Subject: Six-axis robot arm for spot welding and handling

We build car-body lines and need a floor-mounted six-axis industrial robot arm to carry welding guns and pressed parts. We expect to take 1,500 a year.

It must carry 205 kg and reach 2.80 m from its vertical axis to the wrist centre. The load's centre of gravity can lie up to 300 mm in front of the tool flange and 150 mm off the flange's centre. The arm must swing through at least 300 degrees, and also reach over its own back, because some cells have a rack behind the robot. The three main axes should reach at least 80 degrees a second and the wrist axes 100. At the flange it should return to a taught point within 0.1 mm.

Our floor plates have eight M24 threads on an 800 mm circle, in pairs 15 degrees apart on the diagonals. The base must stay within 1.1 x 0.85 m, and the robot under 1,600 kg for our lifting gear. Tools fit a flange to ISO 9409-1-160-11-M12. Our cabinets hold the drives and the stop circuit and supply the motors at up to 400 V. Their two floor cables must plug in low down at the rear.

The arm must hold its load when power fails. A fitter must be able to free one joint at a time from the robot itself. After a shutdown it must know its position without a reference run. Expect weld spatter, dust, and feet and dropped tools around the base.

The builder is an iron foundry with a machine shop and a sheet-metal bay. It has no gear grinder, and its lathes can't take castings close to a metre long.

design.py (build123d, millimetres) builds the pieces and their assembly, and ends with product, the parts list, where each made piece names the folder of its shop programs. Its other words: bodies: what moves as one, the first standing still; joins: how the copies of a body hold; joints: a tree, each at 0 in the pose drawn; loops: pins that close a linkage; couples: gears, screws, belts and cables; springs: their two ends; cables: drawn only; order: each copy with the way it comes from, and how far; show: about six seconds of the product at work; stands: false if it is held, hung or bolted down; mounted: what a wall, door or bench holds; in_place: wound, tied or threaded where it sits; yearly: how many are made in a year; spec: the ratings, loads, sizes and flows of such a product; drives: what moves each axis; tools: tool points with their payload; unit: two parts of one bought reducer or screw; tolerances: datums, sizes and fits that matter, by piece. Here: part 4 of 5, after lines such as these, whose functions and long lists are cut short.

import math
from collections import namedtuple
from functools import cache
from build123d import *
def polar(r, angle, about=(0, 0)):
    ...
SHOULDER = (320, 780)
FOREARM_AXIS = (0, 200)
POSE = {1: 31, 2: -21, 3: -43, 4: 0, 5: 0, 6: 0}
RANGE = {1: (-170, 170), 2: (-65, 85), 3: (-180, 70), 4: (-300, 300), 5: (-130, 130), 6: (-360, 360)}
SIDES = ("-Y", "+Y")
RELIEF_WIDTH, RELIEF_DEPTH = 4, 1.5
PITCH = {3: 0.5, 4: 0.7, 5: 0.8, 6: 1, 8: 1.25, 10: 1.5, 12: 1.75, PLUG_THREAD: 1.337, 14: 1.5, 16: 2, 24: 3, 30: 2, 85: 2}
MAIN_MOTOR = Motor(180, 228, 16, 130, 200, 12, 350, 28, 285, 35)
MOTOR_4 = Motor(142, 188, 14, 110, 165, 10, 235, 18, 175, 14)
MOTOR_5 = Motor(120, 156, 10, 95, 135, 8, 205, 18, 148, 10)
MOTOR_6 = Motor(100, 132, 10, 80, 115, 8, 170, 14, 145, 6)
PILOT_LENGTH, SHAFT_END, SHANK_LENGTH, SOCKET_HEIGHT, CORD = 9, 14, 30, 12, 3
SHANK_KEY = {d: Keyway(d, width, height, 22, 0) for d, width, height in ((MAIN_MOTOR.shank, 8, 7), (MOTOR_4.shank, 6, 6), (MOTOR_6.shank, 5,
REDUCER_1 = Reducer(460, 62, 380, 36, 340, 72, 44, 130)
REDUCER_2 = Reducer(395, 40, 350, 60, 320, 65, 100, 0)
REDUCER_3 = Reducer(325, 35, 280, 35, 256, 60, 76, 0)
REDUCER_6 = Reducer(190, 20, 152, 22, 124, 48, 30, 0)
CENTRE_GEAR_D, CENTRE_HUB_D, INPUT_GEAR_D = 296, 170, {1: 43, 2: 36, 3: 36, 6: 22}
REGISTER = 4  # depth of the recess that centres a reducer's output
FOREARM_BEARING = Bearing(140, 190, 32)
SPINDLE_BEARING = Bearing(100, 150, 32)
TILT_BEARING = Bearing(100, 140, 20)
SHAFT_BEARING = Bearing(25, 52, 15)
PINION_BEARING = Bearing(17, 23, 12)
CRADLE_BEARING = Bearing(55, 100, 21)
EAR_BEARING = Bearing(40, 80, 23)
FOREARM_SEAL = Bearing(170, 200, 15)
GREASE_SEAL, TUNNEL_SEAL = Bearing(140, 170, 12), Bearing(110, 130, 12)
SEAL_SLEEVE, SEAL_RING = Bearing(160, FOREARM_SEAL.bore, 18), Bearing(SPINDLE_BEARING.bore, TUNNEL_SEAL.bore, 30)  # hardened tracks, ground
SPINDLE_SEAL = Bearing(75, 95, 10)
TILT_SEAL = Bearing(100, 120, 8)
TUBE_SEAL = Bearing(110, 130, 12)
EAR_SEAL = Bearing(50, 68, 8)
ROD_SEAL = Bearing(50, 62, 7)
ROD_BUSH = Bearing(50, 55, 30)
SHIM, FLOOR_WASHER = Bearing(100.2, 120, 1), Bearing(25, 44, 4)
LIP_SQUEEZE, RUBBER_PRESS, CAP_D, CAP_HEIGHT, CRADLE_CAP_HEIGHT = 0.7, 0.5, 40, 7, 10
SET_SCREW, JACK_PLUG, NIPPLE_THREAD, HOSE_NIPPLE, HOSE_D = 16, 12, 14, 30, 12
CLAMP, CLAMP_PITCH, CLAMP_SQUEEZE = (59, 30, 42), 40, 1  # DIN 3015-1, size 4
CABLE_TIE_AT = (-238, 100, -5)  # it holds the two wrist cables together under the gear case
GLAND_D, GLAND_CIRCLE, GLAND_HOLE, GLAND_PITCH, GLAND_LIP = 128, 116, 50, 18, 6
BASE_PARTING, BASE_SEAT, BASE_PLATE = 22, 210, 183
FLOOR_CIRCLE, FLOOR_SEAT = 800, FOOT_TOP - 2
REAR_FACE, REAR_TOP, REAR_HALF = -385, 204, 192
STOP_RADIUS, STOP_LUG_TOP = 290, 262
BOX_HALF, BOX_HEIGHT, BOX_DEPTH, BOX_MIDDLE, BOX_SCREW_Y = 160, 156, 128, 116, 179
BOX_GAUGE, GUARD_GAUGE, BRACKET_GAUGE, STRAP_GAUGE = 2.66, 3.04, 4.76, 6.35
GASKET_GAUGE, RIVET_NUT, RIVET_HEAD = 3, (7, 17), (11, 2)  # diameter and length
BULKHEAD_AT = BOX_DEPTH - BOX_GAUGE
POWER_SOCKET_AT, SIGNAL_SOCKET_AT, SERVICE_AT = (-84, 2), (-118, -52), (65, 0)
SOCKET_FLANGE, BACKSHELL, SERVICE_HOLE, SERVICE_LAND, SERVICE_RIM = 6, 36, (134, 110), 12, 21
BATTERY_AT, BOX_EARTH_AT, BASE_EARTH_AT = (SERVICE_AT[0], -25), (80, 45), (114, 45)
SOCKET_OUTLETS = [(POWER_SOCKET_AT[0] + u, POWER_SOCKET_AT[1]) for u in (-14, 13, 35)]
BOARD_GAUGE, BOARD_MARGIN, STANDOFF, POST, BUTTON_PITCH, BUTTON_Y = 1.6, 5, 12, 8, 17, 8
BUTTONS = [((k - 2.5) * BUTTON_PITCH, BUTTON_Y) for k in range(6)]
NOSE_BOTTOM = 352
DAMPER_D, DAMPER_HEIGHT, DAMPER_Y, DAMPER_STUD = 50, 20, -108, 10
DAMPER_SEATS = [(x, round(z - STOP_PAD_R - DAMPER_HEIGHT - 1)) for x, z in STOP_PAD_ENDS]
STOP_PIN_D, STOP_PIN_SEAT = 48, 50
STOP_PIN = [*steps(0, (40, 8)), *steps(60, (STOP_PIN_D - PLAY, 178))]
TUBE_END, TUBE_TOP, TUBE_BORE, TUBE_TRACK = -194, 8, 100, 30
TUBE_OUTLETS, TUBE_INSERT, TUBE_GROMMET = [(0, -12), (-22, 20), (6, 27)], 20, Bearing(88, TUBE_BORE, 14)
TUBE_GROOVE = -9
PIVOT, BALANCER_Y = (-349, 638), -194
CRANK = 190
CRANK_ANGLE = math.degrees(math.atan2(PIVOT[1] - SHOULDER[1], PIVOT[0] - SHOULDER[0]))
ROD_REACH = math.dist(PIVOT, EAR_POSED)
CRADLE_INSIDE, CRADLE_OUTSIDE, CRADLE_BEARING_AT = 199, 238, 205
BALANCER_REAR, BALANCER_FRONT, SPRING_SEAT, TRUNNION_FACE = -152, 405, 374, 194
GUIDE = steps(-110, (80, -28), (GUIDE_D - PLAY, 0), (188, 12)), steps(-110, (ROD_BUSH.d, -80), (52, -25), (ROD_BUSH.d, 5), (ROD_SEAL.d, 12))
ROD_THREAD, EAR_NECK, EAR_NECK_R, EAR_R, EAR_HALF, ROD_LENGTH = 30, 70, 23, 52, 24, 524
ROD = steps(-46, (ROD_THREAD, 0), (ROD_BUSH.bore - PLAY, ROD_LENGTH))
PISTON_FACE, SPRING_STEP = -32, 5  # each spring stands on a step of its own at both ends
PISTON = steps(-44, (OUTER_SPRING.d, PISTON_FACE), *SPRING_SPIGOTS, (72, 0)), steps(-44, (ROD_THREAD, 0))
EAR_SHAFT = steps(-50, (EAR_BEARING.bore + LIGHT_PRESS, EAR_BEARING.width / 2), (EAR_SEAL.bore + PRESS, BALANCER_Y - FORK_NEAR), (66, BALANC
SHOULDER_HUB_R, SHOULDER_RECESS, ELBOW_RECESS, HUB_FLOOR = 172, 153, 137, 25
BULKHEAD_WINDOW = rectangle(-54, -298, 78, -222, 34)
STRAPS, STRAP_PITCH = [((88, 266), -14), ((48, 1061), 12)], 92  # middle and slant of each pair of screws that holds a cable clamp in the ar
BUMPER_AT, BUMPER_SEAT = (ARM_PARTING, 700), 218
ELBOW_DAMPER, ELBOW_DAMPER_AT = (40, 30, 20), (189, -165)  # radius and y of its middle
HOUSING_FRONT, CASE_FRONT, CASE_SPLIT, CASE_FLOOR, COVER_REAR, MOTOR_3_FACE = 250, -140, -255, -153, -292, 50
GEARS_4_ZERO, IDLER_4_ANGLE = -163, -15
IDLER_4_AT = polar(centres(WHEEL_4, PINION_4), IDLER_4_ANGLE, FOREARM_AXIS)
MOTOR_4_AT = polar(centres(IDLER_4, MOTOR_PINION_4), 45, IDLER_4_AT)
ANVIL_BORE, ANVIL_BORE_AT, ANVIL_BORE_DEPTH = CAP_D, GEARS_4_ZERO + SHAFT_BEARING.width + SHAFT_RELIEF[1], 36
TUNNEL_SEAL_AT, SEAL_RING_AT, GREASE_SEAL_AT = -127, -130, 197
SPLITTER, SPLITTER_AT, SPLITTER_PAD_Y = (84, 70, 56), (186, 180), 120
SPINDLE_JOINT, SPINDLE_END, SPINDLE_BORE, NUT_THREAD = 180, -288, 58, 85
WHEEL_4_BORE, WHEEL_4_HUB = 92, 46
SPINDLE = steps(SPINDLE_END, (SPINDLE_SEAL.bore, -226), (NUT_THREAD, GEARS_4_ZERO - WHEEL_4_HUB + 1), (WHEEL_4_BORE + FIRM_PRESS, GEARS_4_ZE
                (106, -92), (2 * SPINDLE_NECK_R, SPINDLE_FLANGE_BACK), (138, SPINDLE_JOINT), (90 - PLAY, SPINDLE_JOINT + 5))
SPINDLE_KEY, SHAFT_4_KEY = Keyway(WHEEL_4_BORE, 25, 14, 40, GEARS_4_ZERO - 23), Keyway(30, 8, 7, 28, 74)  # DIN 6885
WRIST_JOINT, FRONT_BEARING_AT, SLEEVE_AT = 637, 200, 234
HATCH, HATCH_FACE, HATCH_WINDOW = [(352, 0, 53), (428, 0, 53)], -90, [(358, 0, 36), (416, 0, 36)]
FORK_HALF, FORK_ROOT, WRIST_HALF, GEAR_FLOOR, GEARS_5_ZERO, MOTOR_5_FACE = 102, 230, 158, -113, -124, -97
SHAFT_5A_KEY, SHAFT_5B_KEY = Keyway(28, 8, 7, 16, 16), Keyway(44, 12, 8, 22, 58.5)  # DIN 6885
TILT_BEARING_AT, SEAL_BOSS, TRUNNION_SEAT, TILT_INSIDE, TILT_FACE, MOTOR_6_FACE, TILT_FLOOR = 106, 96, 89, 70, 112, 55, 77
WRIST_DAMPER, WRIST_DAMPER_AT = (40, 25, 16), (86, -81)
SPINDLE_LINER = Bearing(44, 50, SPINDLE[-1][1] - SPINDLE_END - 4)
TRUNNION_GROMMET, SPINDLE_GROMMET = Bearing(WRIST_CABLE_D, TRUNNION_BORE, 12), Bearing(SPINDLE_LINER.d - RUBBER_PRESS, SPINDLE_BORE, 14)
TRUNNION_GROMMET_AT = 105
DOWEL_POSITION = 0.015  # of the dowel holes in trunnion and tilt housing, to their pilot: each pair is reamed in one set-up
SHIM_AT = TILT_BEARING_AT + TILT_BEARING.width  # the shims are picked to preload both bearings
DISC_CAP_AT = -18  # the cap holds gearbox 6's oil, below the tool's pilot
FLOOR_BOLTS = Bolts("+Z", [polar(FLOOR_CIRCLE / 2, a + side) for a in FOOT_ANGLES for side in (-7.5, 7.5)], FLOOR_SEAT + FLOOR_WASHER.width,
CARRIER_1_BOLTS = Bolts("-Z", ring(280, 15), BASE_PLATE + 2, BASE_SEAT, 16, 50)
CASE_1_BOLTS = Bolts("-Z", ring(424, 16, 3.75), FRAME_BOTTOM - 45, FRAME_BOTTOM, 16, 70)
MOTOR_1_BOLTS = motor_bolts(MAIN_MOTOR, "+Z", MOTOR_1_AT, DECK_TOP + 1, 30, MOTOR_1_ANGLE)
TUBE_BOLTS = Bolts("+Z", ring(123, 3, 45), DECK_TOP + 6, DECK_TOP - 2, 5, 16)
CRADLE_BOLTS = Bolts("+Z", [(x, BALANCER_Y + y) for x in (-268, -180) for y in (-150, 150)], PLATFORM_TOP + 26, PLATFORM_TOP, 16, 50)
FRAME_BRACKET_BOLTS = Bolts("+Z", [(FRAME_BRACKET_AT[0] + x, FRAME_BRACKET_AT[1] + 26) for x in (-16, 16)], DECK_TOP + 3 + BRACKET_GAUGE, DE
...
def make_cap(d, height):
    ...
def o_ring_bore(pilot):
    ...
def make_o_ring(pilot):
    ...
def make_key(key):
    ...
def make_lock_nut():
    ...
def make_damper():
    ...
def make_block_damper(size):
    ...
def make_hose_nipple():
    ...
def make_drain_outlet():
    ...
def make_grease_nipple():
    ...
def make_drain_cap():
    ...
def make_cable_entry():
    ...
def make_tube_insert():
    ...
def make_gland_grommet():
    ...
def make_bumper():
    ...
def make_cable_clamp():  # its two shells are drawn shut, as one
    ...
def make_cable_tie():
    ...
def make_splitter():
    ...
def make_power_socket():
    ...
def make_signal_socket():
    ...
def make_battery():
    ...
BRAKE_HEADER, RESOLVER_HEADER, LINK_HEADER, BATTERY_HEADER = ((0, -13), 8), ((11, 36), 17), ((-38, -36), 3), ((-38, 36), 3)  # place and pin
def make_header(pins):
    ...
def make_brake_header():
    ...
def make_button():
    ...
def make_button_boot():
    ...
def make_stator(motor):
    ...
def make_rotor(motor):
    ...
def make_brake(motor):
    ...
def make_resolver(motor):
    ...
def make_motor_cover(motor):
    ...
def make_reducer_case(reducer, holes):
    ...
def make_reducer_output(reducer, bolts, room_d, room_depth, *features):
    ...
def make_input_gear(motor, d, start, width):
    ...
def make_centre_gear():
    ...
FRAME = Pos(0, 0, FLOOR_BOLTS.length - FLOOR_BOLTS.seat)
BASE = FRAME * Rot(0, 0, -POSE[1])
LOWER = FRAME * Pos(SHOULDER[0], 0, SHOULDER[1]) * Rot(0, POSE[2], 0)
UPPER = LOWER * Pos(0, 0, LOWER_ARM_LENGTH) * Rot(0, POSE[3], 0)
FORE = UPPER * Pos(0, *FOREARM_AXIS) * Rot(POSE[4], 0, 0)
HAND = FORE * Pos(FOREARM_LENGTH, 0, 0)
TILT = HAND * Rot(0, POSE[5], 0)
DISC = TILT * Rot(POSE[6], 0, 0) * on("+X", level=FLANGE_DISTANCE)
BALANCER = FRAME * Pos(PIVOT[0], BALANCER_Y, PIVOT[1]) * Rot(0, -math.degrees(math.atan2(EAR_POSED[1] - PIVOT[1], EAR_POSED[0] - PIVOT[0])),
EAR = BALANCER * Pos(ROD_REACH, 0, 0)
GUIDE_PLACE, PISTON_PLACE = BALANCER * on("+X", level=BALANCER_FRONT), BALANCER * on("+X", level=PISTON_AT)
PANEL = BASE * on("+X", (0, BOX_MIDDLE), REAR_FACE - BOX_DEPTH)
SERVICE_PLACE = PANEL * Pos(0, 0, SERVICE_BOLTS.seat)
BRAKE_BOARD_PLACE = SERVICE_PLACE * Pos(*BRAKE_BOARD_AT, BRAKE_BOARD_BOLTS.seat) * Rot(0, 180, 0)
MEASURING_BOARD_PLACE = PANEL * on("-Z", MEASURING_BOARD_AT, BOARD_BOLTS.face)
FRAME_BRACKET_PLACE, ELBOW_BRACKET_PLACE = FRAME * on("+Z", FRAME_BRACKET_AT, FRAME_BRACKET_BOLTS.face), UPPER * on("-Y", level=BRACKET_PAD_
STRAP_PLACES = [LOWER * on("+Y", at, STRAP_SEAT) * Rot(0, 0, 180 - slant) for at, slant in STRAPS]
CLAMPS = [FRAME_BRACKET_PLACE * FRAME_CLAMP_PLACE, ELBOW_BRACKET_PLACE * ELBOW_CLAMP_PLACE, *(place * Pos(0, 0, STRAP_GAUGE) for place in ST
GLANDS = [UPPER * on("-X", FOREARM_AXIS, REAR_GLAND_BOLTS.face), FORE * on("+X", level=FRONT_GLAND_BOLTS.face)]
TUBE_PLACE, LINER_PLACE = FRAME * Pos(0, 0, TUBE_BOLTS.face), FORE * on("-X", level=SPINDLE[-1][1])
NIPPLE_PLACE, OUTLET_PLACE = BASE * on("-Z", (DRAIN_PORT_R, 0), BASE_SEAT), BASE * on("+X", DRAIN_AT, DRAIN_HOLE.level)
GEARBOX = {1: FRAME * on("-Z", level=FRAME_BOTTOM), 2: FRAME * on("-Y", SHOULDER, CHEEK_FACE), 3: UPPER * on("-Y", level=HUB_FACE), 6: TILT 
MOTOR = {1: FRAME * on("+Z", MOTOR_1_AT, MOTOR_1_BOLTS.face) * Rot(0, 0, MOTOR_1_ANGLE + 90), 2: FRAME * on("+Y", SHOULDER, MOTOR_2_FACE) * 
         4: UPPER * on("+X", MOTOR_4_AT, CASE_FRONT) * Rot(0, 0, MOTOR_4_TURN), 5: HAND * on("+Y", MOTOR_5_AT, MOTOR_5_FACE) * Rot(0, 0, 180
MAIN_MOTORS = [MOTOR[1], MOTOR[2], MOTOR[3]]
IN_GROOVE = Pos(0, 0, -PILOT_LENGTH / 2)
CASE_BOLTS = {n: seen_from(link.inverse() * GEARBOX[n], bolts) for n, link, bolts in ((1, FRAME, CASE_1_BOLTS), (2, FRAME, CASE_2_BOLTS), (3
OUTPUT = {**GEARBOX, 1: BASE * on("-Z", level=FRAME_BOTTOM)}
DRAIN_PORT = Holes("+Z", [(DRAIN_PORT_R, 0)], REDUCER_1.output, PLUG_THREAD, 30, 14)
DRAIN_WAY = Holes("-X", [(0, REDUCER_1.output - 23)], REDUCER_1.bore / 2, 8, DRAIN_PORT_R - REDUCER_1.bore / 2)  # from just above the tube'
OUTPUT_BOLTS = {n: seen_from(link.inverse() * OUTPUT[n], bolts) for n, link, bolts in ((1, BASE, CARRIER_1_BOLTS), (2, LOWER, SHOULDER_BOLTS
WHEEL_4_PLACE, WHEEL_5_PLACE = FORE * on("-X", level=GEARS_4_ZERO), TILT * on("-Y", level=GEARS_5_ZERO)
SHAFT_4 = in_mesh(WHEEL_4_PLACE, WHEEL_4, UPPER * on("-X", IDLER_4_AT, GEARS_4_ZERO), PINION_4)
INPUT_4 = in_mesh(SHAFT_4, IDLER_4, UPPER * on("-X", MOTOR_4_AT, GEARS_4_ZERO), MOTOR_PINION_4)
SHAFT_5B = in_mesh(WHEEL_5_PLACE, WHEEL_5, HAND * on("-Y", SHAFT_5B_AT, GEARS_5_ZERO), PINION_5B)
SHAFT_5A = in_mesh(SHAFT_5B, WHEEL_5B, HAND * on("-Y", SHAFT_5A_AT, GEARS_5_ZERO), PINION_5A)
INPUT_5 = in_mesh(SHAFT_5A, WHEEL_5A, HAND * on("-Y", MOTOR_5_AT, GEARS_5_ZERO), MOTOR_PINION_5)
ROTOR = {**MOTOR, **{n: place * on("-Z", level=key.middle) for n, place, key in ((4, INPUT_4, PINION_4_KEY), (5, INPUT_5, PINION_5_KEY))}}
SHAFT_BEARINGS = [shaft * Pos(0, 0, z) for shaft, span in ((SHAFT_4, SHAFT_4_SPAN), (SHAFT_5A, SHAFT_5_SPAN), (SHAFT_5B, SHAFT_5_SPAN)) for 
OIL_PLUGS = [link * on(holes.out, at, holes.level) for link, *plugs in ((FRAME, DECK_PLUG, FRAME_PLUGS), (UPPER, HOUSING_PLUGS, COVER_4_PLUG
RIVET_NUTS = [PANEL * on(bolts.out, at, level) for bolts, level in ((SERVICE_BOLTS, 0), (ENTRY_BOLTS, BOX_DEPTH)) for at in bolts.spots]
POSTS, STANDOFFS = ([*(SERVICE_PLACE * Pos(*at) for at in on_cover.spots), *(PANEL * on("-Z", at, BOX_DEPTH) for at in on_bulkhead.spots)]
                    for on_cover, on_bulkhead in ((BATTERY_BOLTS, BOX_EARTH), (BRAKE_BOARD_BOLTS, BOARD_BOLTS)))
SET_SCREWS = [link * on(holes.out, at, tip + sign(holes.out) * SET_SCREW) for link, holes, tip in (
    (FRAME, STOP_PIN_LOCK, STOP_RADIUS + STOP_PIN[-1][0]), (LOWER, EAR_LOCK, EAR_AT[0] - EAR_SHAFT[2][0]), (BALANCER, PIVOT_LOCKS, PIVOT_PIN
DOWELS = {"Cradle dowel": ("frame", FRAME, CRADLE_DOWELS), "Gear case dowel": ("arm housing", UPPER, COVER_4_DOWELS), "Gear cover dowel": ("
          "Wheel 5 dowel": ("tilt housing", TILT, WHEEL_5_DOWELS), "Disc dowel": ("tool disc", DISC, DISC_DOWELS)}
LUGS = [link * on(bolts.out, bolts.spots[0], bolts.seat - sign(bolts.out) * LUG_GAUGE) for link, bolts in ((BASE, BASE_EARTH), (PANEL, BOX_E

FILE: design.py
# name: the body that carries them, the frame in which they are given, the joint
SCREWS = {
    "Floor screw": ("base", BASE, FLOOR_BOLTS), "Base screw": ("base", BASE, CARRIER_1_BOLTS), "Box screw": ("base", BASE, BOX_BOLTS), "Guard screw": ("base", BASE, GUARD_BOLTS),
    "Power socket screw": ("base", PANEL, POWER_SOCKET_BOLTS), "Signal socket screw": ("base", PANEL, SIGNAL_SOCKET_BOLTS), "Battery screw": ("base", SERVICE_PLACE, BATTERY_BOLTS), "Board screw": ("base", PANEL, BOARD_BOLTS),
    "Base earth screw": ("base", BASE, BASE_EARTH), "Box earth screw": ("base", PANEL, BOX_EARTH), "Entry screw": ("base", PANEL, ENTRY_BOLTS),
    "Service cover screw": ("base", PANEL, SERVICE_BOLTS), "Brake board screw": ("base", SERVICE_PLACE, BRAKE_BOARD_BOLTS),
    "Gearbox 1 screw": ("frame", FRAME, CASE_1_BOLTS), "Motor 1 screw": ("frame", FRAME, MOTOR_1_BOLTS), "Tube screw": ("frame", FRAME, TUBE_BOLTS), "Cradle screw": ("frame", FRAME, CRADLE_BOLTS),
    "Frame bracket screw": ("frame", FRAME, FRAME_BRACKET_BOLTS), "Frame clamp screw": ("frame", CLAMPS[0], CLAMP_BOLTS),
    "Gearbox 2 screw": ("frame", FRAME, CASE_2_BOLTS), "Motor 2 screw": ("frame", FRAME, MOTOR_2_BOLTS),
    "End plate screw": ("balancer", BALANCER, END_PLATE_BOLTS), "Guide screw": ("balancer", BALANCER, GUIDE_BOLTS),
    "Shoulder screw": ("lower arm", LOWER, SHOULDER_BOLTS), "Elbow screw": ("lower arm", LOWER, ELBOW_BOLTS), "Strap screw": ("lower arm", LOWER, STRAP_BOLTS),
    "Lower clamp screw": ("lower arm", CLAMPS[2], STRAP_CLAMP_BOLTS), "Upper clamp screw": ("lower arm", CLAMPS[3], STRAP_CLAMP_BOLTS),
    "Front damper screw": ("lower arm", LOWER * ELBOW_DAMPERS[0], DAMPER_BOLTS), "Rear damper screw": ("lower arm", LOWER * ELBOW_DAMPERS[1], DAMPER_BOLTS),
    "Gearbox 3 screw": ("arm housing", UPPER, CASE_3_BOLTS), "Motor 3 screw": ("arm housing", UPPER, MOTOR_3_BOLTS), "Motor 4 screw": ("arm housing", UPPER, MOTOR_4_BOLTS),
    "Gear case screw": ("arm housing", UPPER, COVER_4_BOLTS), "Elbow bracket screw": ("arm housing", UPPER, ELBOW_BRACKET_BOLTS), "Elbow clamp screw": ("arm housing", CLAMPS[1], CLAMP_BOLTS),
    "Splitter screw": ("arm housing", UPPER, SPLITTER_BOLTS), "Rear gland screw": ("arm housing", UPPER, REAR_GLAND_BOLTS), "Front gland screw": ("forearm", FORE, FRONT_GLAND_BOLTS),
    "Spindle screw": ("forearm", FORE, SPINDLE_BOLTS), "Hatch screw": ("forearm", FORE, HATCH_BOLTS), "Wrist screw": ("forearm", HAND, WRIST_BOLTS), "Motor 5 screw": ("forearm", HAND, MOTOR_5_BOLTS),
    "Gear cover screw": ("forearm", HAND, COVER_5_BOLTS), "Cable cover screw": ("forearm", HAND, CABLE_COVER_BOLTS),
    "Wheel 5 screw": ("tilt housing", TILT, WHEEL_5_BOLTS), "Trunnion screw": ("tilt housing", TILT, TRUNNION_BOLTS), "Motor 6 screw": ("tilt housing", TILT, MOTOR_6_BOLTS),
    "Upper damper screw": ("tilt housing", TILT * WRIST_DAMPERS[0], DAMPER_BOLTS), "Lower damper screw": ("tilt housing", TILT * WRIST_DAMPERS[1], DAMPER_BOLTS),
    "Gearbox 6 screw": ("tilt housing", TILT, CASE_6_BOLTS), "Disc screw": ("tool disc", DISC, DISC_BOLTS)}
FASTENERS = {**SCREWS, **DOWELS}


def screws(name):
    _, link, bolts = SCREWS[name]
    return [link * on(bolts.out, at, bolts.seat) * make_cap_screw(bolts.size, bolts.length) for at in bolts.spots]


def pins(name, pin=None):
    _, link, dowels = DOWELS[name]
    return [link * on(dowels.out, at, dowels.face - sign(dowels.out) * dowels.seat) * (pin or make_dowel(dowels.d, dowels.length)) for at in dowels.spots]


def in_keyway(shaft, key):
    return shaft * Pos(key_floor(key), 0, key.middle) * make_key(key)


if __name__ == "__main__":
    assembly = Compound(children=[
        BASE * make_base(),  # Base-1
        *screws("Floor screw"),  # Floor screw
        *[BASE * Pos(*at, FLOOR_SEAT) * make_plain_ring(*FLOOR_WASHER) for at in FLOOR_BOLTS.spots],  # Floor washer
        NIPPLE_PLACE * make_hose_nipple(),  # Hose nipple-1
        OUTLET_PLACE * make_drain_outlet(),  # Drain outlet-1
        OUTLET_PLACE * make_drain_cap(),  # Drain cap-1
        *screws("Base screw"),  # Base screw
        PANEL * make_connector_box(),  # Connector box-1
        *[PANEL * on("-Y", level=level) * make_box_lid() for level in (-BOX_V, BOX_HEIGHT / 2)],  # Box lid
        *[place * make_rivet_nut() for place in RIVET_NUTS],  # Rivet nut
        SERVICE_PLACE * make_service_cover(),  # Service cover-1
        *screws("Service cover screw"),  # Service cover screw
        PANEL * Pos(0, 0, -(GASKET_GAUGE + RIVET_HEAD[1]) / 2) * make_box_gasket(),  # Box gasket-1
        PANEL * Pos(0, 0, BULKHEAD_AT) * make_bulkhead(),  # Bulkhead-1
        PANEL * make_cable_entry(),  # Cable entry-1
        *screws("Entry screw"),  # Entry screw
        *screws("Box screw"),  # Box screw
        BASE * Pos(0, 0, REAR_TOP) * make_connector_guard(),  # Connector guard-1
        *screws("Guard screw"),  # Guard screw
        PANEL * Pos(*POWER_SOCKET_AT) * make_power_socket(),  # Power socket-1
        *screws("Power socket screw"),  # Power socket screw
        PANEL * Pos(*SIGNAL_SOCKET_AT) * make_signal_socket(),  # Signal socket-1
        *screws("Signal socket screw"),  # Signal socket screw
        *[place * make_plain_ring(BOX_EARTH.size, POST_D, POST) for place in POSTS],  # Post
        *[place * make_earth_lug() for place in LUGS],  # Earth lug
        *screws("Base earth screw"),  # Base earth screw
        *screws("Box earth screw"),  # Box earth screw
        SERVICE_PLACE * Pos(*BATTERY_AT, BOX_GAUGE) * make_battery(),  # Battery-1
        *screws("Battery screw"),  # Battery screw
        *[place * make_plain_ring(BOARD_BOLTS.size, STANDOFF_D, STANDOFF) for place in STANDOFFS],  # Standoff
        BRAKE_BOARD_PLACE * make_brake_release_board(),  # Brake release board-1
        *[BRAKE_BOARD_PLACE * Pos(*at, BOARD_GAUGE) * make_button() for at in BUTTONS],  # Brake button

        *[BRAKE_BOARD_PLACE * Pos(*at, BOARD_GAUGE) * make_button_boot() for at in BUTTONS],  # Button boot
        BRAKE_BOARD_PLACE * on("-Z", BRAKE_HEADER[0]) * make_brake_header(),  # Brake header-1
        MEASURING_BOARD_PLACE * make_measurement_board(),  # Measurement board-1
        MEASURING_BOARD_PLACE * Pos(*RESOLVER_HEADER[0], BOARD_GAUGE) * make_header(RESOLVER_HEADER[1]),  # Resolver header-1
        *[MEASURING_BOARD_PLACE * Pos(*at, BOARD_GAUGE) * make_header(pins) for at, pins in (LINK_HEADER, BATTERY_HEADER)],  # Small header
        *screws("Board screw"),  # Board screw
        *screws("Brake board screw"),  # Brake board screw

        GEARBOX[1] * make_reducer_case(REDUCER_1, clear(CASE_BOLTS[1], 18)),  # Gearbox 1 case-1
        OUTPUT[1] * make_reducer_output(REDUCER_1, OUTPUT_BOLTS[1], CENTRE_HUB_D + 0.2, 20, DRAIN_PORT, DRAIN_WAY),  # Gearbox 1 output-1
        GEARBOX[1] * make_centre_gear(),  # Gearbox 1 centre gear-1
        MOTOR[1] * make_input_gear(MAIN_MOTOR, INPUT_GEAR_D[1], 37, 26),  # Gearbox 1 input-1
        GEARBOX[1] * IN_GROOVE * make_o_ring(REDUCER_1.spigot_d),  # Gearbox 1 O-ring-1
        *screws("Gearbox 1 screw"),  # Gearbox 1 screw
        FRAME * make_frame(),  # Frame-1
        FRAME * on("-Z", level=BASE_SEAT + 6 + TUBE_SEAL.width) * make_lip_seal(TUBE_SEAL),  # Tube seal-1
        TUBE_PLACE * make_protection_tube(),  # Protection tube-1
        TUBE_PLACE * Pos(0, 0, TUBE_TOP) * make_tube_insert(),  # Tube insert-1
        TUBE_PLACE * Pos(0, 0, TUBE_END - 3) * make_bush(TUBE_GROMMET, RUBBER_PRESS),  # Tube grommet-1
        TUBE_PLACE * Pos(0, 0, TUBE_GROOVE) * make_o_ring(TUBE_SEAL.bore),  # Tube O-ring-1
        *screws("Tube screw"),  # Tube screw
        FRAME * Pos(STOP_RADIUS, 0, NOSE_BOTTOM + STOP_PIN_SEAT - STOP_PIN[-1][1]) * make_stop_pin(),  # Stop pin-1
        *[place * make_set_screw(8, SET_SCREW) for place in SET_SCREWS],  # Set screw
        *[place * make_stator(MAIN_MOTOR) for place in MAIN_MOTORS],  # Main motor stator
        *[place * make_rotor(MAIN_MOTOR) for place in MAIN_MOTORS],  # Main motor rotor
        *[in_keyway(place, SHANK_KEY[MAIN_MOTOR.shank]) for place in MAIN_MOTORS],  # Main motor key
        *[place * make_brake(MAIN_MOTOR) for place in MAIN_MOTORS],  # Main motor brake
        *[place * make_resolver(MAIN_MOTOR) for place in MAIN_MOTORS],  # Main motor resolver
        *[place * make_motor_cover(MAIN_MOTOR) for place in MAIN_MOTORS],  # Main motor cover
        *[place * IN_GROOVE * make_o_ring(MAIN_MOTOR.pilot) for place in MAIN_MOTORS],  # Main motor O-ring
        *screws("Motor 1 screw"),  # Motor 1 screw
        *[place * make_oil_plug() for place in OIL_PLUGS],  # Oil plug
        FRAME_BRACKET_PLACE * make_frame_bracket(),  # Frame bracket-1
        *screws("Frame bracket screw"),  # Frame bracket screw
        *[place * make_cable_clamp() for place in CLAMPS],  # Cable clamp
        *screws("Frame clamp screw"),  # Frame clamp screw
        *[place * on("-Z", at, -BRACKET_GAUGE) * make_nut(CLAMP_BOLTS.size) for place in CLAMPS[:2] for at in CLAMP_BOLTS.spots],  # Clamp nut

        GEARBOX[2] * make_reducer_case(REDUCER_2, clear(CASE_BOLTS[2])),  # Gearbox 2 case-1
        GEARBOX[2] * make_reducer_output(REDUCER_2, OUTPUT_BOLTS[2], INPUT_GEAR_D[2] + 1, 32),  # Gearbox 2 output-1
        MOTOR[2] * make_input_gear(MAIN_MOTOR, INPUT_GEAR_D[2], 41, 25),  # Gearbox 2 input-1
        GEARBOX[2] * IN_GROOVE * make_o_ring(REDUCER_2.spigot_d),  # Gearbox 2 O-ring-1
        *screws("Gearbox 2 screw"),  # Gearbox 2 screw
        *screws("Motor 2 screw"),  # Motor 2 screw
        *[FRAME * Pos(x, DAMPER_Y, z) * make_damper() for x, z in DAMPER_SEATS],  # Damper
        LOWER * make_lower_arm(),  # Lower arm-1
        *screws("Shoulder screw"),  # Shoulder screw
        *screws("Elbow screw"),  # Elbow screw
        *[LOWER * on("-Y", at, holes.level - HUB_FLOOR + 4) * make_set_screw(holes.d, SET_SCREW) for holes in ARM_TIES for at in holes.spots],  # Hub plug
        *[place * make_clamp_strap() for place in STRAP_PLACES],  # Clamp strap
        *screws("Strap screw"),  # Strap screw
        *screws("Lower clamp screw"),  # Lower clamp screw
        *screws("Upper clamp screw"),  # Upper clamp screw
        LOWER * on("+X", BUMPER_AT, BUMPER_SEAT) * make_bumper(),  # Bumper-1
        *[LOWER * place * make_block_damper(ELBOW_DAMPER) for place in ELBOW_DAMPERS],  # Elbow damper
        *screws("Front damper screw"),  # Front damper screw
        *screws("Rear damper screw"),  # Rear damper screw

        FRAME * make_cradle(),  # Cradle-1
        *screws("Cradle screw"),  # Cradle screw
        *pins("Cradle dowel"),  # Cradle dowel
        *[BALANCER * on(out, level=sign(out) * CRADLE_BEARING_AT) * make_outer_ring(CRADLE_BEARING) for out in SIDES],  # Cradle bearing outer
        *[BALANCER * on(out, level=sign(out) * CRADLE_BEARING_AT) * make_inner_ring(CRADLE_BEARING) for out in SIDES],  # Cradle bearing inner
        *[BALANCER * on(out) * make_pivot_pin() for out in SIDES],  # Pivot pin
        *[BALANCER * on(out, level=sign(out) * (CRADLE_OUTSIDE - CRADLE_CAP_HEIGHT)) * make_cap(CRADLE_BEARING.d, CRADLE_CAP_HEIGHT) for out in SIDES],  # Cradle cap
        BALANCER * make_balancer_housing(),  # Balancer housing-1
        BALANCER * on("+X", level=BALANCER_REAR) * make_end_plate(),  # End plate-1
        BALANCER * on("-X", level=BALANCER_REAR - 5) * make_cap(CAP_D, CAP_HEIGHT),  # End plate cap-1
        *screws("End plate screw"),  # End plate screw
        *[BALANCER * on("-X", at, BALANCER_REAR + JACK_HOLES.level) * make_set_screw(JACK_PLUG, JACK_PLUG) for at in JACK_HOLES.spots],  # Jack plug
        GUIDE_PLACE * make_rod_guide(),  # Rod guide-1
        *screws("Guide screw"),  # Guide screw
        *[GUIDE_PLACE * Pos(0, 0, z) * make_bush(ROD_BUSH) for _, z in (GUIDE[1][0], GUIDE[1][4])],  # Rod bush
        GUIDE_PLACE * Pos(0, 0, GUIDE[1][6][1]) * make_lip_seal(ROD_SEAL),  # Rod seal-1
        PISTON_PLACE * make_piston(),  # Piston-1
        PISTON_PLACE * make_piston_rod(),  # Piston rod-1
        PISTON_PLACE * Pos(0, 0, PISTON_FACE) * make_outer_spring(),  # Outer spring-1
        PISTON_PLACE * Pos(0, 0, PISTON_FACE + SPRING_STEP) * make_middle_spring(),  # Middle spring-1
        PISTON_PLACE * Pos(0, 0, PISTON_FACE + 2 * SPRING_STEP) * make_inner_spring(),  # Inner spring-1
        EAR * make_rod_ear(),  # Rod ear-1
        EAR * on("-Y", level=EAR_BEARING.width / 2) * make_outer_ring(EAR_BEARING),  # Ear bearing outer-1
        EAR * on("-Y", level=EAR_BEARING.width / 2) * make_inner_ring(EAR_BEARING),  # Ear bearing inner-1
        EAR * on("-Y", level=-EAR_BEARING.width / 2) * make_ear_cover(),  # Ear cover-1
        *[EAR * on(out, level=sign(out) * 14.5) * make_lip_seal(EAR_SEAL) for out in SIDES],  # Ear seal
        EAR * on("+Y", level=EAR_BEARING.width / 2) * make_ear_spacer(),  # Ear spacer-1
        EAR * on("-Y") * make_ear_shaft(),  # Ear shaft-1
        EAR * on("-Y", level=-EAR_SHAFT[-1][1]) * make_grease_nipple(),  # Grease nipple-1

        GEARBOX[3] * make_reducer_case(REDUCER_3, clear(CASE_BOLTS[3])),  # Gearbox 3 case-1
        GEARBOX[3] * make_reducer_output(REDUCER_3, OUTPUT_BOLTS[3], INPUT_GEAR_D[3] + 1, 32),  # Gearbox 3 output-1
        MOTOR[3] * make_input_gear(MAIN_MOTOR, INPUT_GEAR_D[3], 83, 25),  # Gearbox 3 input-1
        GEARBOX[3] * IN_GROOVE * make_o_ring(REDUCER_3.spigot_d),  # Gearbox 3 O-ring-1
        *screws("Gearbox 3 screw"),  # Gearbox 3 screw
        *screws("Motor 3 screw"),  # Motor 3 screw
        UPPER * make_arm_housing(),  # Arm housing-1
        ELBOW_BRACKET_PLACE * make_elbow_bracket(),  # Elbow bracket-1
        *screws("Elbow bracket screw"),  # Elbow bracket screw
        *screws("Elbow clamp screw"),  # Elbow clamp screw
        UPPER * on("+Y", SPLITTER_AT, SPLITTER_PAD_Y) * make_splitter(),  # Harness splitter-1
        *screws("Splitter screw"),  # Splitter screw
        UPPER * Pos(*CABLE_TIE_AT) * Rot(0, 90, 0) * make_cable_tie(),  # Cable tie-1

        MOTOR[4] * make_stator(MOTOR_4),  # Motor 4 stator-1
        ROTOR[4] * make_rotor(MOTOR_4),  # Motor 4 rotor-1
        *[in_keyway(ROTOR[n], SHANK_KEY[MOTOR_4.shank]) for n in (4, 5)],  # Pinion key
        MOTOR[4] * make_brake(MOTOR_4),  # Motor 4 brake-1
        MOTOR[4] * make_resolver(MOTOR_4),  # Motor 4 resolver-1
        MOTOR[4] * make_motor_cover(MOTOR_4),  # Motor 4 cover-1
        MOTOR[4] * IN_GROOVE * make_o_ring(MOTOR_4.pilot),  # Motor 4 O-ring-1
        *screws("Motor 4 screw"),  # Motor 4 screw
        INPUT_4 * make_motor_pinion_4(),  # Motor pinion 4-1
        UPPER * on("-X", MOTOR_4_AT, CASE_SPLIT) * make_plain_ring(*PINION_BEARING),  # Pinion bearing-1
        UPPER * on("+X", IDLER_4_AT, ANVIL_BORE_AT + 1) * make_cap(ANVIL_BORE, CAP_HEIGHT),  # Shaft cap-1
        SHAFT_4 * make_idler_wheel_4(),  # Idler wheel 4-1
        SHAFT_4 * make_pinion_shaft_4(),  # Pinion shaft 4-1
        in_keyway(SHAFT_4, SHAFT_4_KEY),  # Idler key 4-1
        *[place * make_outer_ring(SHAFT_BEARING) for place in SHAFT_BEARINGS],  # Shaft bearing outer
        *[place * make_inner_ring(SHAFT_BEARING) for place in SHAFT_BEARINGS],  # Shaft bearing inner
        WHEEL_4_PLACE * make_wheel_4(),  # Wheel 4-1
        in_keyway(FORE * on("+X"), SPINDLE_KEY),  # Spindle key-1
        WHEEL_4_PLACE * make_plain_ring(*SHIM),  # Spindle shim-1
        WHEEL_4_PLACE * Pos(0, 0, WHEEL_4_HUB) * make_lock_nut(),  # Lock nut-1
        FORE * on("+X") * make_forearm_spindle(),  # Forearm spindle-1
        FORE * on("+X", level=GEARS_4_ZERO) * make_outer_ring(SPINDLE_BEARING),  # Spindle bearing outer-1
        FORE * on("+X", level=GEARS_4_ZERO) * make_inner_ring(SPINDLE_BEARING),  # Spindle bearing inner-1
        FORE * on("+X", level=FRONT_BEARING_AT) * make_outer_ring(FOREARM_BEARING),  # Forearm bearing outer-1
        FORE * on("+X", level=FRONT_BEARING_AT) * make_inner_ring(FOREARM_BEARING),  # Forearm bearing inner-1
        FORE * on("+X", level=HOUSING_FRONT - FOREARM_SEAL.width) * make_lip_seal(FOREARM_SEAL),  # Forearm seal-1
        FORE * on("+X", level=SLEEVE_AT) * make_seal_sleeve(),  # Seal sleeve-1
        FORE * on("-X", level=GREASE_SEAL_AT) * make_lip_seal(GREASE_SEAL),  # Grease seal-1
        FORE * on("+X", level=TUNNEL_SEAL_AT) * make_lip_seal(TUNNEL_SEAL),  # Tunnel seal-1
        FORE * on("+X", level=SEAL_RING_AT) * make_bush(SEAL_RING, 0),  # Seal ring-1
        FORE * on("-X", level=REAR_GLAND_BOLTS.face + SPINDLE_SEAL.width) * make_lip_seal(SPINDLE_SEAL),  # Spindle seal-1
        LINER_PLACE * make_plain_ring(*SPINDLE_LINER),  # Spindle liner-1
        *[LINER_PLACE * Pos(0, 0, z) * make_bush(SPINDLE_GROMMET, RUBBER_PRESS) for z in (0, SPINDLE_LINER.width - SPINDLE_GROMMET.width)],  # Spindle grommet
        *[place * make_gland_plate() for place in GLANDS],  # Gland plate
        *[place * make_gland_grommet() for place in GLANDS],  # Gland grommet
        *screws("Rear gland screw"),  # Rear gland screw
        *screws("Front gland screw"),  # Front gland screw
        *pins("Gear case dowel"),  # Gear case dowel
        UPPER * make_gear_case_cover(),  # Gear case cover-1
        *screws("Gear case screw"),  # Gear case screw
        FORE * make_forearm(),  # Forearm-1
        *screws("Spindle screw"),  # Spindle screw
        FORE * on("-Y", level=HATCH_FACE) * make_hatch(),  # Hatch-1
        *screws("Hatch screw"),  # Hatch screw

        HAND * make_wrist_housing(),  # Wrist housing-1
        *screws("Wrist screw"),  # Wrist screw
        *[HAND * on(out, at, -sign(out) * (FORK_HALF + 0.5)) * make_set_screw(8, 10) for out in SIDES for at in WRIST_DRAINS.spots],  # Drain screw
        MOTOR[5] * make_stator(MOTOR_5),  # Motor 5 stator-1
        ROTOR[5] * make_rotor(MOTOR_5),  # Motor 5 rotor-1
        MOTOR[5] * make_brake(MOTOR_5),  # Motor 5 brake-1
        MOTOR[5] * make_resolver(MOTOR_5),  # Motor 5 resolver-1
        MOTOR[5] * make_motor_cover(MOTOR_5),  # Motor 5 cover-1
        MOTOR[5] * IN_GROOVE * make_o_ring(MOTOR_5.pilot),  # Motor 5 O-ring-1
        *screws("Motor 5 screw"),  # Motor 5 screw
        INPUT_5 * make_motor_pinion_5(),  # Motor pinion 5-1
        SHAFT_5A * make_idler_wheel_5a(),  # Idler wheel 5A-1
        SHAFT_5A * make_pinion_shaft_5a(),  # Pinion shaft 5A-1
        SHAFT_5B * make_idler_wheel_5b(),  # Idler wheel 5B-1
        SHAFT_5B * make_pinion_shaft_5b(),  # Pinion shaft 5B-1
        in_keyway(SHAFT_5A, SHAFT_5A_KEY),  # Idler key 5A-1
        in_keyway(SHAFT_5B, SHAFT_5B_KEY),  # Idler key 5B-1
        WHEEL_5_PLACE * make_wheel_5(),  # Wheel 5-1
        TILT * on("-Y", level=WHEEL_5_BOLTS.seat + CAP_HEIGHT) * make_cap(CAP_D, CAP_HEIGHT),  # Wheel cap-1
        *screws("Wheel 5 screw"),  # Wheel 5 screw
        *pins("Wheel 5 dowel"),  # Wheel 5 dowel
        HAND * make_wrist_gear_cover(),  # Wrist gear cover-1
        *screws("Gear cover screw"),  # Gear cover screw
        *pins("Gear cover dowel"),  # Gear cover dowel
        HAND * make_wrist_cable_cover(),  # Wrist cable cover-1
        *screws("Cable cover screw"),  # Cable cover screw
        *[HAND * on(out, level=sign(out) * TILT_BEARING_AT) * make_outer_ring(TILT_BEARING) for out in SIDES],  # Tilt bearing outer
        *[HAND * on(out, level=sign(out) * TILT_BEARING_AT) * make_inner_ring(TILT_BEARING) for out in SIDES],  # Tilt bearing inner
        *[HAND * on(out, level=-sign(out) * (TILT_BEARING_AT - 1)) * make_lip_seal(TILT_SEAL) for out in SIDES[::-1]],  # Tilt seal
        *[TILT * on(out, level=sign(out) * SHIM_AT) * make_plain_ring(*SHIM) for out in SIDES],  # Tilt shim
        TILT * on("+Y", level=TRUNNION_GROMMET_AT) * make_bush(TRUNNION_GROMMET, RUBBER_PRESS),  # Trunnion grommet-1
        *[TILT * on(out) * make_trunnion() for out in SIDES],  # Trunnion
        *screws("Trunnion screw"),  # Trunnion screw
        TILT * make_tilt_housing(),  # Tilt housing-1
        *[TILT * place * make_block_damper(WRIST_DAMPER) for place in WRIST_DAMPERS],  # Wrist damper
        *screws("Upper damper screw"),  # Upper damper screw
        *screws("Lower damper screw"),  # Lower damper screw

        MOTOR[6] * make_stator(MOTOR_6),  # Motor 6 stator-1
        MOTOR[6] * make_rotor(MOTOR_6),  # Motor 6 rotor-1
        in_keyway(MOTOR[6], SHANK_KEY[MOTOR_6.shank]),  # Motor 6 key-1
        MOTOR[6] * make_brake(MOTOR_6),  # Motor 6 brake-1
        MOTOR[6] * make_resolver(MOTOR_6),  # Motor 6 resolver-1
        MOTOR[6] * make_motor_cover(MOTOR_6),  # Motor 6 cover-1
        MOTOR[6] * IN_GROOVE * make_o_ring(MOTOR_6.pilot),  # Motor 6 O-ring-1
        *screws("Motor 6 screw"),  # Motor 6 screw
        GEARBOX[6] * make_reducer_case(REDUCER_6, clear(CASE_BOLTS[6])),  # Gearbox 6 case-1
        GEARBOX[6] * make_reducer_output(REDUCER_6, OUTPUT_BOLTS[6], INPUT_GEAR_D[6] + 1, 22, dowel_seats(DISC_DOWELS._replace(face=REDUCER_6.output))),  # Gearbox 6 output-1
        MOTOR[6] * make_input_gear(MOTOR_6, INPUT_GEAR_D[6], 31, 15),  # Gearbox 6 input-1
        GEARBOX[6] * IN_GROOVE * make_o_ring(REDUCER_6.spigot_d),  # Gearbox 6 O-ring-1
        *screws("Gearbox 6 screw"),  # Gearbox 6 screw
        DISC * make_tool_disc(),  # Tool disc-1
        DISC * Pos(0, 0, DISC_CAP_AT) * make_cap(CAP_D, CAP_HEIGHT),  # Disc cap-1
        *screws("Disc screw"),  # Disc screw
        *pins("Disc dowel", make_diamond_pin(DISC_DOWELS.d, DISC_DOWELS.length, DISC_DOWELS.seat)),  # Disc dowel
    ])


# ================================================================ product
WHITE, DARK, MOTOR_GREY = "#d6d6d9 paint", "#3a3e45 paint", "#b9babd paint"
IRON, ALLOY, GEAR_STEEL, SHAFT_STEEL, C45, MILD_STEEL = "ductile iron", "aluminium A356", "case-hardening steel 16MnCr5", "alloy steel 42CrMo4", "steel C45", "mild steel S235"
# The iron is EN-GJS-500-7, and the 42CrMo4 is bought quenched and tempered. The springs are hot-coiled, shot-peened and preset.


def made(material, finish, *names):
    return {name: {"folder": name.lower().replace(" ", "_"), "material": material, "finish": finish} for name in names}


def bought(name, material, finish, grams, **more):
    return {"bought": name, "material": material, "finish": finish, "grams": grams, **more}


def thread(male, d, start, end):
    return {"male": male, "d": d, "pitch": PITCH[d], "from": list(start), "to": list(end)}


def flange_threads(holes):
    return [thread(False, holes.d, (*at, holes.level), (*at, holes.level + SOCKET_FLANGE)) for at in holes.spots]


def motor_pieces(name, motor, rating):
    shares = {"stator": (0.67, MOTOR_GREY), "rotor": (0.23, "steel"), "brake": (0.06, "blackened steel"), "resolver": (0.01, "copper"), "cover": (0.03, WHITE)}
    pieces = {f"{name} {part}": bought(f"AC servo motor 400 V {rating}, with keyed H6 hollow shaft end, 24 V brake, resolver and PTC", "steel", finish, round(1000 * motor.kg * share)) for part, (share, finish) in shares.items()}
    return {**pieces, f"{name} O-ring": {"bought": f"ORING {o_ring_bore(motor.pilot):g}x{CORD}"}}


def gearbox_pieces(n, reducer, rating, **kg):
    pieces = {f"Gearbox {n} {part.replace('_', ' ')}": bought(f"two-stage cycloidal reducer {rating}", "steel", WHITE if part in ("case", "output") else "steel", round(1000 * mass)) for part, mass in kg.items()}
    tappings = [tapped(OUTPUT_BOLTS[n]), *([DRAIN_PORT] if reducer.bore else [])]
    pieces[f"Gearbox {n} output"]["threads"] = [thread(False, holes.d, (*at, holes.level), (*at, holes.level - holes.thread)) for holes in tappings for at in holes.spots]
    return {**pieces, f"Gearbox {n} O-ring": {"bought": f"ORING {o_ring_bore(reducer.spigot_d):g}x{CORD}"}}


def bearing_pieces(name, kind, size, grams):
    return {f"{name} {part}": bought(f"{kind}, {size.bore} x {size.d} x {size.width}", "steel", "steel", grams / 2) for part in ("inner", "outer")}


def trunnion_joint(out, pilot, into):
    """The tolerances of either half of the joint that drives axis 5: its face is datum A, and its pilot datum B."""
    at = lambda spot, above: list(point(out, spot, sign(out) * (TRUNNION_SEAT + above)))
    return {"datums": [at((0, pilot / 2 - 2), 0), at((0, pilot / 2), REGISTER / 2)], "features": [{"at": at(spot, into), "position": DOWEL_POSITION} for spot in WHEEL_5_DOWELS.spots]}


def seal_piece(size, grams, kind="radial lip seal"):
    return bought(f"{kind} {size.bore} x {size.d} x {size.width}", "rubber NBR", "black rubber", grams)


def one(*names):
    return [f"{name}-1" for name in names]


def copies(name, *numbers):
    return [f"{name}-{n}" for n in numbers or range(1, len(FASTENERS[name][2].spots) + 1)]


def rings(name, n=1):
    return [f"{name} outer-{n}", f"{name} inner-{n}"]


def motor_copy(n, part):
    return f"Main motor {part}-{n}" if n < 4 else f"Motor {n} {part}-1"


def motor_shell(n):
    return [motor_copy(n, part) for part in ("stator", "brake", "resolver", "cover", "O-ring")]


def spot(place, *at):
    return [round(v, 4) for v in (place * Pos(*at or (0, 0, 0))).position]


def heading(place, out):
    along = way(out) if isinstance(out, str) else Vector(*out).normalized()
    return [round(v, 7) for v in (place * Pos(along)).position - place.position]


def hinge(name, on_body, moves, place, out, **more):
    return {"name": name, "type": "hinge", "on": on_body, "moves": moves, "at": spot(place), "axis": heading(place, out), **more}


def robot_axis(n, on_body, moves, place, out):
    return hinge(f"axis {n}", on_body, moves, place, out, range=[end - POSE[n] for end in RANGE[n]])


def put(names, place, out, travel):
    return {"put": names, "from": heading(place, out), "travel": travel}


def drive_in(name, travel=0):
    _, link, bolts = FASTENERS[name]
    return put(copies(name), link, bolts.out, travel or bolts.length + 5)


def put_along(names, place, *moves):
    return {"put": names, "path": [[round(length * v, 4) for v in heading(place, out)] for out, length in moves]}


def drive_in_from_the_sides(name, lift, aside, piece=None):
    _, link, bolts = SCREWS[name]
    halves = {side: [f"{piece or name}-{n}" for n, (_, v) in enumerate(bolts.spots, 1) if (v > 0) == (side > 0)] for side in (-1, 1)}
    return [put_along(half, link, (bolts.out, lift), (point(bolts.out, (0, side), 0), aside)) for side, half in halves.items()]


def lock(n):
    return put([f"Set screw-{n}"], SET_SCREWS[n - 1], "+Z", 30)


def fit_clamp(n, screw):
    return [put([f"Cable clamp-{n}"], CLAMPS[n - 1], "+Z", 30), drive_in(screw), put_along(copies("Clamp nut", 2 * n - 1, 2 * n), CLAMPS[n - 1], ("-Z", 10), ("+X", 150))]


def fit_dampers(piece, *screw_names):
    return [step for n, name in enumerate(screw_names, 1) for step in (put([f"{piece}-{n}"], SCREWS[name][1], "+Z", 30), drive_in(name))]


def group(name, first, *steps_after):
    return {"group": name, "steps": [{"put": first}, *steps_after]}


def fit_arm_clamp(n, screw, lift, hub):
    """The clamp is shut on its strap outside, and goes into the lower arm through a hub's recess."""
    (x, z), _ = STRAPS[n - 1]
    middle = (BULKHEAD_WINDOW[0][0] + BULKHEAD_WINDOW[1][0]) / 2
    return [group(f"arm clamp {n}", [f"Clamp strap-{n}"], put([f"Cable clamp-{2 + n}"], LOWER, "+Y", 30), drive_in(screw)),
            put_along([f"@arm clamp {n}"], LOWER, ("+Y", lift), ("+X", middle - x), ("+Z", hub - z), ("-Y", 200))]


def fit_gland(n, screw):
    return [group(f"gland {n}", [f"Gland plate-{n}"], put([f"Gland grommet-{n}"], GLANDS[n - 1], "+Z", 15)), put([f"@gland {n}"], GLANDS[n - 1], "+Z", 20), drive_in(screw)]


def fit_motor(n, pinion, travel):
    """The keyed pinion is pressed in with the motor's cover off and the rotor's tail on the anvil, so that the bearings take no force."""
    *shell, cover, o_ring = motor_shell(n)
    return [group(f"pinion {n}", one(pinion), put([PINION_KEYS[n]], ROTOR[n], "+X", 20)),
            group(f"motor {n}", [*shell, motor_copy(n, "rotor")], put([f"@pinion {n}"], MOTOR[n], "-Z", 40), put([cover], MOTOR[n], "+Z", 30), put([o_ring], MOTOR[n], "-Z", 140)),
            put([f"@motor {n}"], MOTOR[n], "+Z", travel), drive_in(f"Motor {n} screw")]


def fit_gearbox(n, *more):
    return [group(f"gearbox {n}", one(f"Gearbox {n} case", f"Gearbox {n} output", *more), put(one(f"Gearbox {n} O-ring"), GEARBOX[n], "-Z", 110)),
            put([f"@gearbox {n}"], GEARBOX[n], "+Z", 160), drive_in(f"Gearbox {n} screw")]


def gear_shaft(name, place, wheel_from, *bearings):
    """Wheel and bearings are pressed on at the bench, with the shaft on the anvil; the outer rings then slide into their seats."""
    return group(f"shaft {name}", one(f"Pinion shaft {name}"), put(one(f"Idler key {name}"), place, "+X", 20), put(one(f"Idler wheel {name}"), place, wheel_from, 80),
                 *(put(rings("Shaft bearing", n), place, "-Z" if n % 2 else "+Z", 30) for n in bearings))

def fit_trunnion(n, out):
    """The bearing is pressed on at the bench; a sleeve on its outer ring then presses both into the wrist."""
    return [put([f"Tilt seal-{n}"], HAND, out, 70), group(f"trunnion {n}", [f"Trunnion-{n}"], put([f"Tilt shim-{n}"], HAND, -way(out), 50), put(rings("Tilt bearing", n), HAND, -way(out), 50)),
            put([f"@trunnion {n}"], HAND, out, 80)]


def cable(d, *stretches, finish="black rubber"):
    """Each stretch is a body, the frame of its points, and the points with their directions."""
    return {"d": d, "finish": finish, "through": [[body, spot(place, *at), heading(place, along)] for body, place, *points in stretches for at, along in points]}


def motor_socket(body, n, motor):
    return body, MOTOR[n], ((motor.square / 2 + SOCKET_HEIGHT, 0, motor.socket), "-X")


def from_power_socket(u, v=0):
    return "base", PANEL, ((POWER_SOCKET_AT[0] + u, POWER_SOCKET_AT[1] + v, BACKSHELL), "+Z")


def through_base(n, dip):
    """From the power socket through the bulkhead's entry and the tube's insert, which both grip it; axis 1 twists it between them."""
    return [("base", PANEL, *(((*SOCKET_OUTLETS[n], z), "+Z") for z in (BACKSHELL, ENTRY_BOLTS.seat))), ("base", BASE, (dip, (1, 0.3, 0)), ((*TUBE_OUTLETS[n], 190), "+Z")),
            ("frame", TUBE_PLACE, *(((*TUBE_OUTLETS[n], TUBE_TOP + z), "+Z") for z in (-TUBE_INSERT, 0)))]


def through_clamp(body, n):
    return body, CLAMPS[n - 1], *(((0, y, CLAMP[2] / 2), "+Y") for y in (-20, 20))


def to_wrist(side):
    """From the splitter under the gear case, round the loop behind it and through both glands; axis 4 twists it between them."""
    s = side * GLAND_PITCH / 2
    return [("arm housing", UPPER, ((SPLITTER_AT[0] - 25, 154 + s, SPLITTER_AT[1]), "-X"), ((20, 138 + s, 135), (-1, 0, -0.2)), ((-112, 120 + s, 60), (-0.4, 0, -1)), (Vector(CABLE_TIE_AT) + (0, s, 0), "-X"),
             ((-328, 65 + s, 8), (-1, -0.3, 0.25)), ((-404, 25 + s, 102), (0, -0.3, 1)), ((COVER_REAR - GLAND_LIP, s, FOREARM_AXIS[1]), "+X")),
            ("forearm", FORE, ((400, s, 0), "+X"), ((FRONT_GLAND_BOLTS.seat + GLAND_LIP, s, 0), "+X"))]


def rod_out(angle):
    """How far the balancer's rod stands out of its drawn place with axis 2 at that angle."""
    return math.dist(PIVOT, polar(CRANK, CRANK_ANGLE - angle, SHOULDER)) - ROD_REACH


def pose(seconds, *angles):
    return {"move": {f"axis {n}": angle - POSE[n] for n, angle in enumerate(angles, 1)}, "seconds": seconds}


SPRINGS = one("Outer spring", "Middle spring", "Inner spring")
BODIES = {
    "base": one("Base", "Gearbox 1 output", "Tube seal"),
    "frame": [*one("Frame", "Gearbox 1 case", "Gearbox 1 O-ring", "Protection tube", "Tube O-ring", "Tube insert", "Tube grommet", "Stop pin", "Set screw", "Frame bracket", "Cable clamp", "Gearbox 2 case", "Gearbox 2 O-ring", "Cradle"), *motor_shell(1), *motor_shell(2),
              *copies("Oil plug", 1, 2, 3), *copies("Clamp nut", 1, 2), *copies("Damper", 1, 2), *copies("Cradle bearing outer", 1, 2), *copies("Cradle cap", 1, 2)],
    "centre gear": one("Gearbox 1 centre gear"),
    "lower arm": [*one("Lower arm", "Gearbox 2 output", "Gearbox 3 output", "Bumper", "Ear shaft", "Grease nipple", "Ear spacer", "Ear bearing inner"), "Set screw-2", *copies("Clamp strap", 1, 2), *copies("Cable clamp", 3, 4),
                  *copies("Hub plug", *range(1, 7)), *copies("Elbow damper", 1, 2)],
    "balancer": [*one("Balancer housing", "End plate", "End plate cap", "Rod guide", "Rod seal"), *SPRINGS, *copies("Set screw", 3, 4), *copies("Jack plug", 1, 2, 3, 4), *copies("Rod bush", 1, 2), *copies("Pivot pin", 1, 2), *copies("Cradle bearing inner", 1, 2)],
    "rod": [*one("Piston", "Piston rod", "Rod ear", "Ear bearing outer", "Ear cover"), *copies("Ear seal", 1, 2)],
    "arm housing": [*one("Arm housing", "Gearbox 3 case", "Gearbox 3 O-ring", "Elbow bracket", "Harness splitter", "Cable tie", "Gear case cover", "Spindle bearing outer", "Forearm bearing outer", "Forearm seal", "Grease seal", "Tunnel seal", "Spindle seal"),
                    "Cable clamp-2", "Pinion bearing-1", "Shaft cap-1", *copies("Clamp nut", 3, 4), *one("Gland plate", "Gland grommet"), *motor_shell(3), *motor_shell(4), *copies("Oil plug", *range(4, 10)), *copies("Shaft bearing outer", 1, 2)],
    "shaft 4": [*one("Pinion shaft 4", "Idler wheel 4", "Idler key 4"), *copies("Shaft bearing inner", 1, 2)],
    "forearm": [*one("Forearm", "Forearm spindle", "Seal sleeve", "Seal ring", "Wheel 4", "Spindle key", "Spindle shim", "Spindle liner", "Lock nut", "Spindle bearing inner", "Forearm bearing inner", "Hatch", "Wrist housing", "Wrist gear cover", "Wrist cable cover"),
                "Gland plate-2", "Gland grommet-2", *copies("Spindle grommet", 1, 2), *copies("Tilt seal", 1, 2), *motor_shell(5), *copies("Oil plug", 10, 11), *copies("Drain screw", *range(1, 9)), *copies("Shaft bearing outer", 3, 4, 5, 6), *copies("Tilt bearing outer", 1, 2)],
    "shaft 5A": [*one("Pinion shaft 5A", "Idler wheel 5A"), "Idler key 5A-1", *copies("Shaft bearing inner", 3, 4)],
    "shaft 5B": [*one("Pinion shaft 5B", "Idler wheel 5B"), "Idler key 5B-1", *copies("Shaft bearing inner", 5, 6)],
    "tilt housing": [*one("Tilt housing", "Wheel 5", "Wheel cap", "Trunnion grommet", "Gearbox 6 case", "Gearbox 6 O-ring"), *copies("Oil plug", 12, 13), *motor_shell(6),
                     *copies("Tilt shim", 1, 2), *copies("Trunnion", 1, 2), *copies("Tilt bearing inner", 1, 2), *copies("Wrist damper", 1, 2)],
    "tool disc": one("Tool disc", "Disc cap", "Gearbox 6 output"),
}
PINIONS = {1: "Gearbox 1 input", 2: "Gearbox 2 input", 3: "Gearbox 3 input", 4: "Motor pinion 4", 5: "Motor pinion 5", 6: "Gearbox 6 input"}
PINION_KEYS = dict(enumerate([*copies("Main motor key", 1, 2, 3), *copies("Pinion key", 1, 2), "Motor 6 key-1"], 1))
MOTOR_ON = {1: "frame", 2: "frame", 3: "arm housing", 4: "arm housing", 5: "forearm", 6: "tilt housing"}
CLINCHED = {"Service cover-1": [*copies("Standoff", 1, 2, 3, 4), *copies("Post", 1, 2)], "Connector box-1": copies("Rivet nut", *range(1, 9)),
            "Bulkhead-1": [*copies("Standoff", 5, 6, 7, 8), "Post-3", *copies("Rivet nut", 9, 10, 11, 12)]}
PRESSED = [("Pinion bearing-1", "Gear case cover-1"), ("Wheel cap-1", "Wheel 5-1"), ("Disc cap-1", "Tool disc-1"), ("Trunnion grommet-1", "Trunnion-2"),
           *((name, seat) for name in copies("Spindle grommet", 1, 2) for seat in one("Forearm spindle", "Spindle liner")), *((name, "Protection tube-1") for name in one("Tube insert", "Tube grommet")),
           *((copy, seat) for name, seat in zip(DOWELS, one("Frame", "Arm housing", "Wrist housing", "Tilt housing", "Gearbox 6 output")) for copy in copies(name)), *((name, "Wrist housing-1") for name in copies("Tilt seal", 1, 2)),
           ("Tube seal-1", "Gearbox 1 output-1"), ("End plate cap-1", "End plate-1"), ("Rod seal-1", "Rod guide-1"),
           ("Ear bearing outer-1", "Rod ear-1"), ("Ear cover-1", "Rod ear-1"), ("Ear seal-1", "Ear cover-1"), ("Ear seal-2", "Rod ear-1"), ("Ear shaft-1", "Lower arm-1"), ("Ear bearing inner-1", "Ear shaft-1"),
           ("Forearm bearing outer-1", "Arm housing-1"), ("Forearm bearing inner-1", "Forearm-1"), ("Spindle bearing outer-1", "Arm housing-1"), ("Spindle bearing inner-1", "Forearm spindle-1"),
           *((name, "Arm housing-1") for name in one("Forearm seal", "Grease seal", "Tunnel seal", "Shaft cap")), ("Seal sleeve-1", "Forearm-1"), ("Seal ring-1", "Forearm spindle-1"),
           ("Spindle seal-1", "Gear case cover-1"), ("Wheel 4-1", "Forearm spindle-1"),
           *((f"{PINIONS[n]}-1", motor_copy(n, "rotor")) for n in PINIONS), *((f"Idler wheel {name}-1", f"Pinion shaft {name}-1") for name in ("4", "5A", "5B")),
           *((f"Shaft bearing inner-{n}", f"Pinion shaft {name}-1") for n, name in enumerate(("4", "4", "5A", "5A", "5B", "5B"), 1)),
           *(pair for n in (1, 2) for pair in ((f"Gland grommet-{n}", f"Gland plate-{n}"), (f"Cradle bearing inner-{n}", f"Pivot pin-{n}"), (f"Pivot pin-{n}", "Balancer housing-1"), (f"Cradle cap-{n}", "Cradle-1"),
                                               (f"Rod bush-{n}", "Rod guide-1"), (f"Tilt bearing outer-{n}", "Wrist housing-1"), (f"Tilt bearing inner-{n}", f"Trunnion-{n}"))),
           *((name, sheet) for sheet, names in CLINCHED.items() for name in names)]
SOLDERED = [*((name, "Brake release board-1") for name in ["Brake header-1", *copies("Brake button", *range(1, 7))]), *((name, "Measurement board-1") for name in ["Resolver header-1", *copies("Small header", 1, 2)])]
WELDED = [("Bulkhead-1", "Connector box-1"), *((lid, name) for lid in copies("Box lid", 1, 2) for name in one("Connector box", "Bulkhead"))]

product = {
    "name": "Six-axis industrial robot, 205 kg at 2.80 m",
    "yearly": 1500,
    "pieces": {
        **made(IRON, WHITE, "Base", "Frame", "Cradle", "Balancer housing", "Lower arm", "Arm housing", "Forearm", "Wrist housing", "Tilt housing", "Rod guide"),
        **made(ALLOY, WHITE, "Gear case cover", "Wrist gear cover", "Wrist cable cover"),
        **made(GEAR_STEEL, "steel", "Wheel 4", "Idler wheel 4", "Pinion shaft 4", "Motor pinion 4", "Wheel 5", "Idler wheel 5A", "Idler wheel 5B", "Pinion shaft 5A", "Pinion shaft 5B", "Motor pinion 5", "Seal sleeve"),
        **made(MILD_STEEL, WHITE, "End plate", "Hatch", "Gland plate", "Frame bracket", "Elbow bracket"),
        **made(MILD_STEEL, "zinc steel", "Clamp strap"),
        **made(MILD_STEEL, DARK, "Connector guard"),
        **made(MILD_STEEL, "#7d8c86 paint", "Connector box", "Box lid", "Bulkhead", "Service cover"),
        **made("foam", "black rubber", "Box gasket"),
        **made(SHAFT_STEEL, "steel", "Pivot pin", "Trunnion"),
        **made(SHAFT_STEEL, WHITE, "Ear shaft", "Stop pin"),
        **made(SHAFT_STEEL, "blackened steel", "Tool disc"),
        **made(C45, "blackened steel", "Ear cover", "Ear spacer"),
        **made(C45, "steel", "Protection tube"),
        **made("spring steel 51CrV4", "blackened steel", "Outer spring", "Middle spring", "Inner spring"),
        **made("FR4", "green plastic", "Brake release board", "Measurement board"),
        "Forearm spindle": {"folder": "forearm_spindle", "material": IRON, "finish": "steel", "threads": [thread(True, NUT_THREAD, (0, 0, SPINDLE[2][1]), (0, 0, SPINDLE[3][1] - RELIEF_WIDTH))]},
        "Piston": {"folder": "piston", "material": IRON, "finish": "steel", "threads": [thread(False, ROD_THREAD, (0, 0, PISTON[1][0][1]), (0, 0, 0))]},
        "Piston rod": {"folder": "piston_rod", "material": SHAFT_STEEL, "finish": "chrome",
                       "threads": [thread(True, ROD_THREAD, (0, 0, ROD[0][1]), (0, 0, -RELIEF_WIDTH)), thread(False, ROD_THREAD, (0, 0, ROD_LENGTH), (0, 0, ROD_LENGTH - ROD_SOCKET.thread))]},
        "Rod ear": {"folder": "rod_ear", "material": IRON, "finish": WHITE, "threads": [thread(True, ROD_THREAD, (EAR_STUD[0][1], 0, 0), (-EAR_NECK - RELIEF_WIDTH, 0, 0))]},
        **motor_pieces("Main motor", MAIN_MOTOR, "7.5 kW, 48 N m rated, 120 N m peak, 3500 rpm at most"),
        **motor_pieces("Motor 4", MOTOR_4, "3.5 kW, 24 N m rated, 55 N m peak, 2000 rpm at most"),
        **motor_pieces("Motor 5", MOTOR_5, "2.5 kW, 15 N m rated, 35 N m peak, 2400 rpm at most"),
        **motor_pieces("Motor 6", MOTOR_6, "1.5 kW, 6 N m rated, 15 N m peak, 4500 rpm at most"),
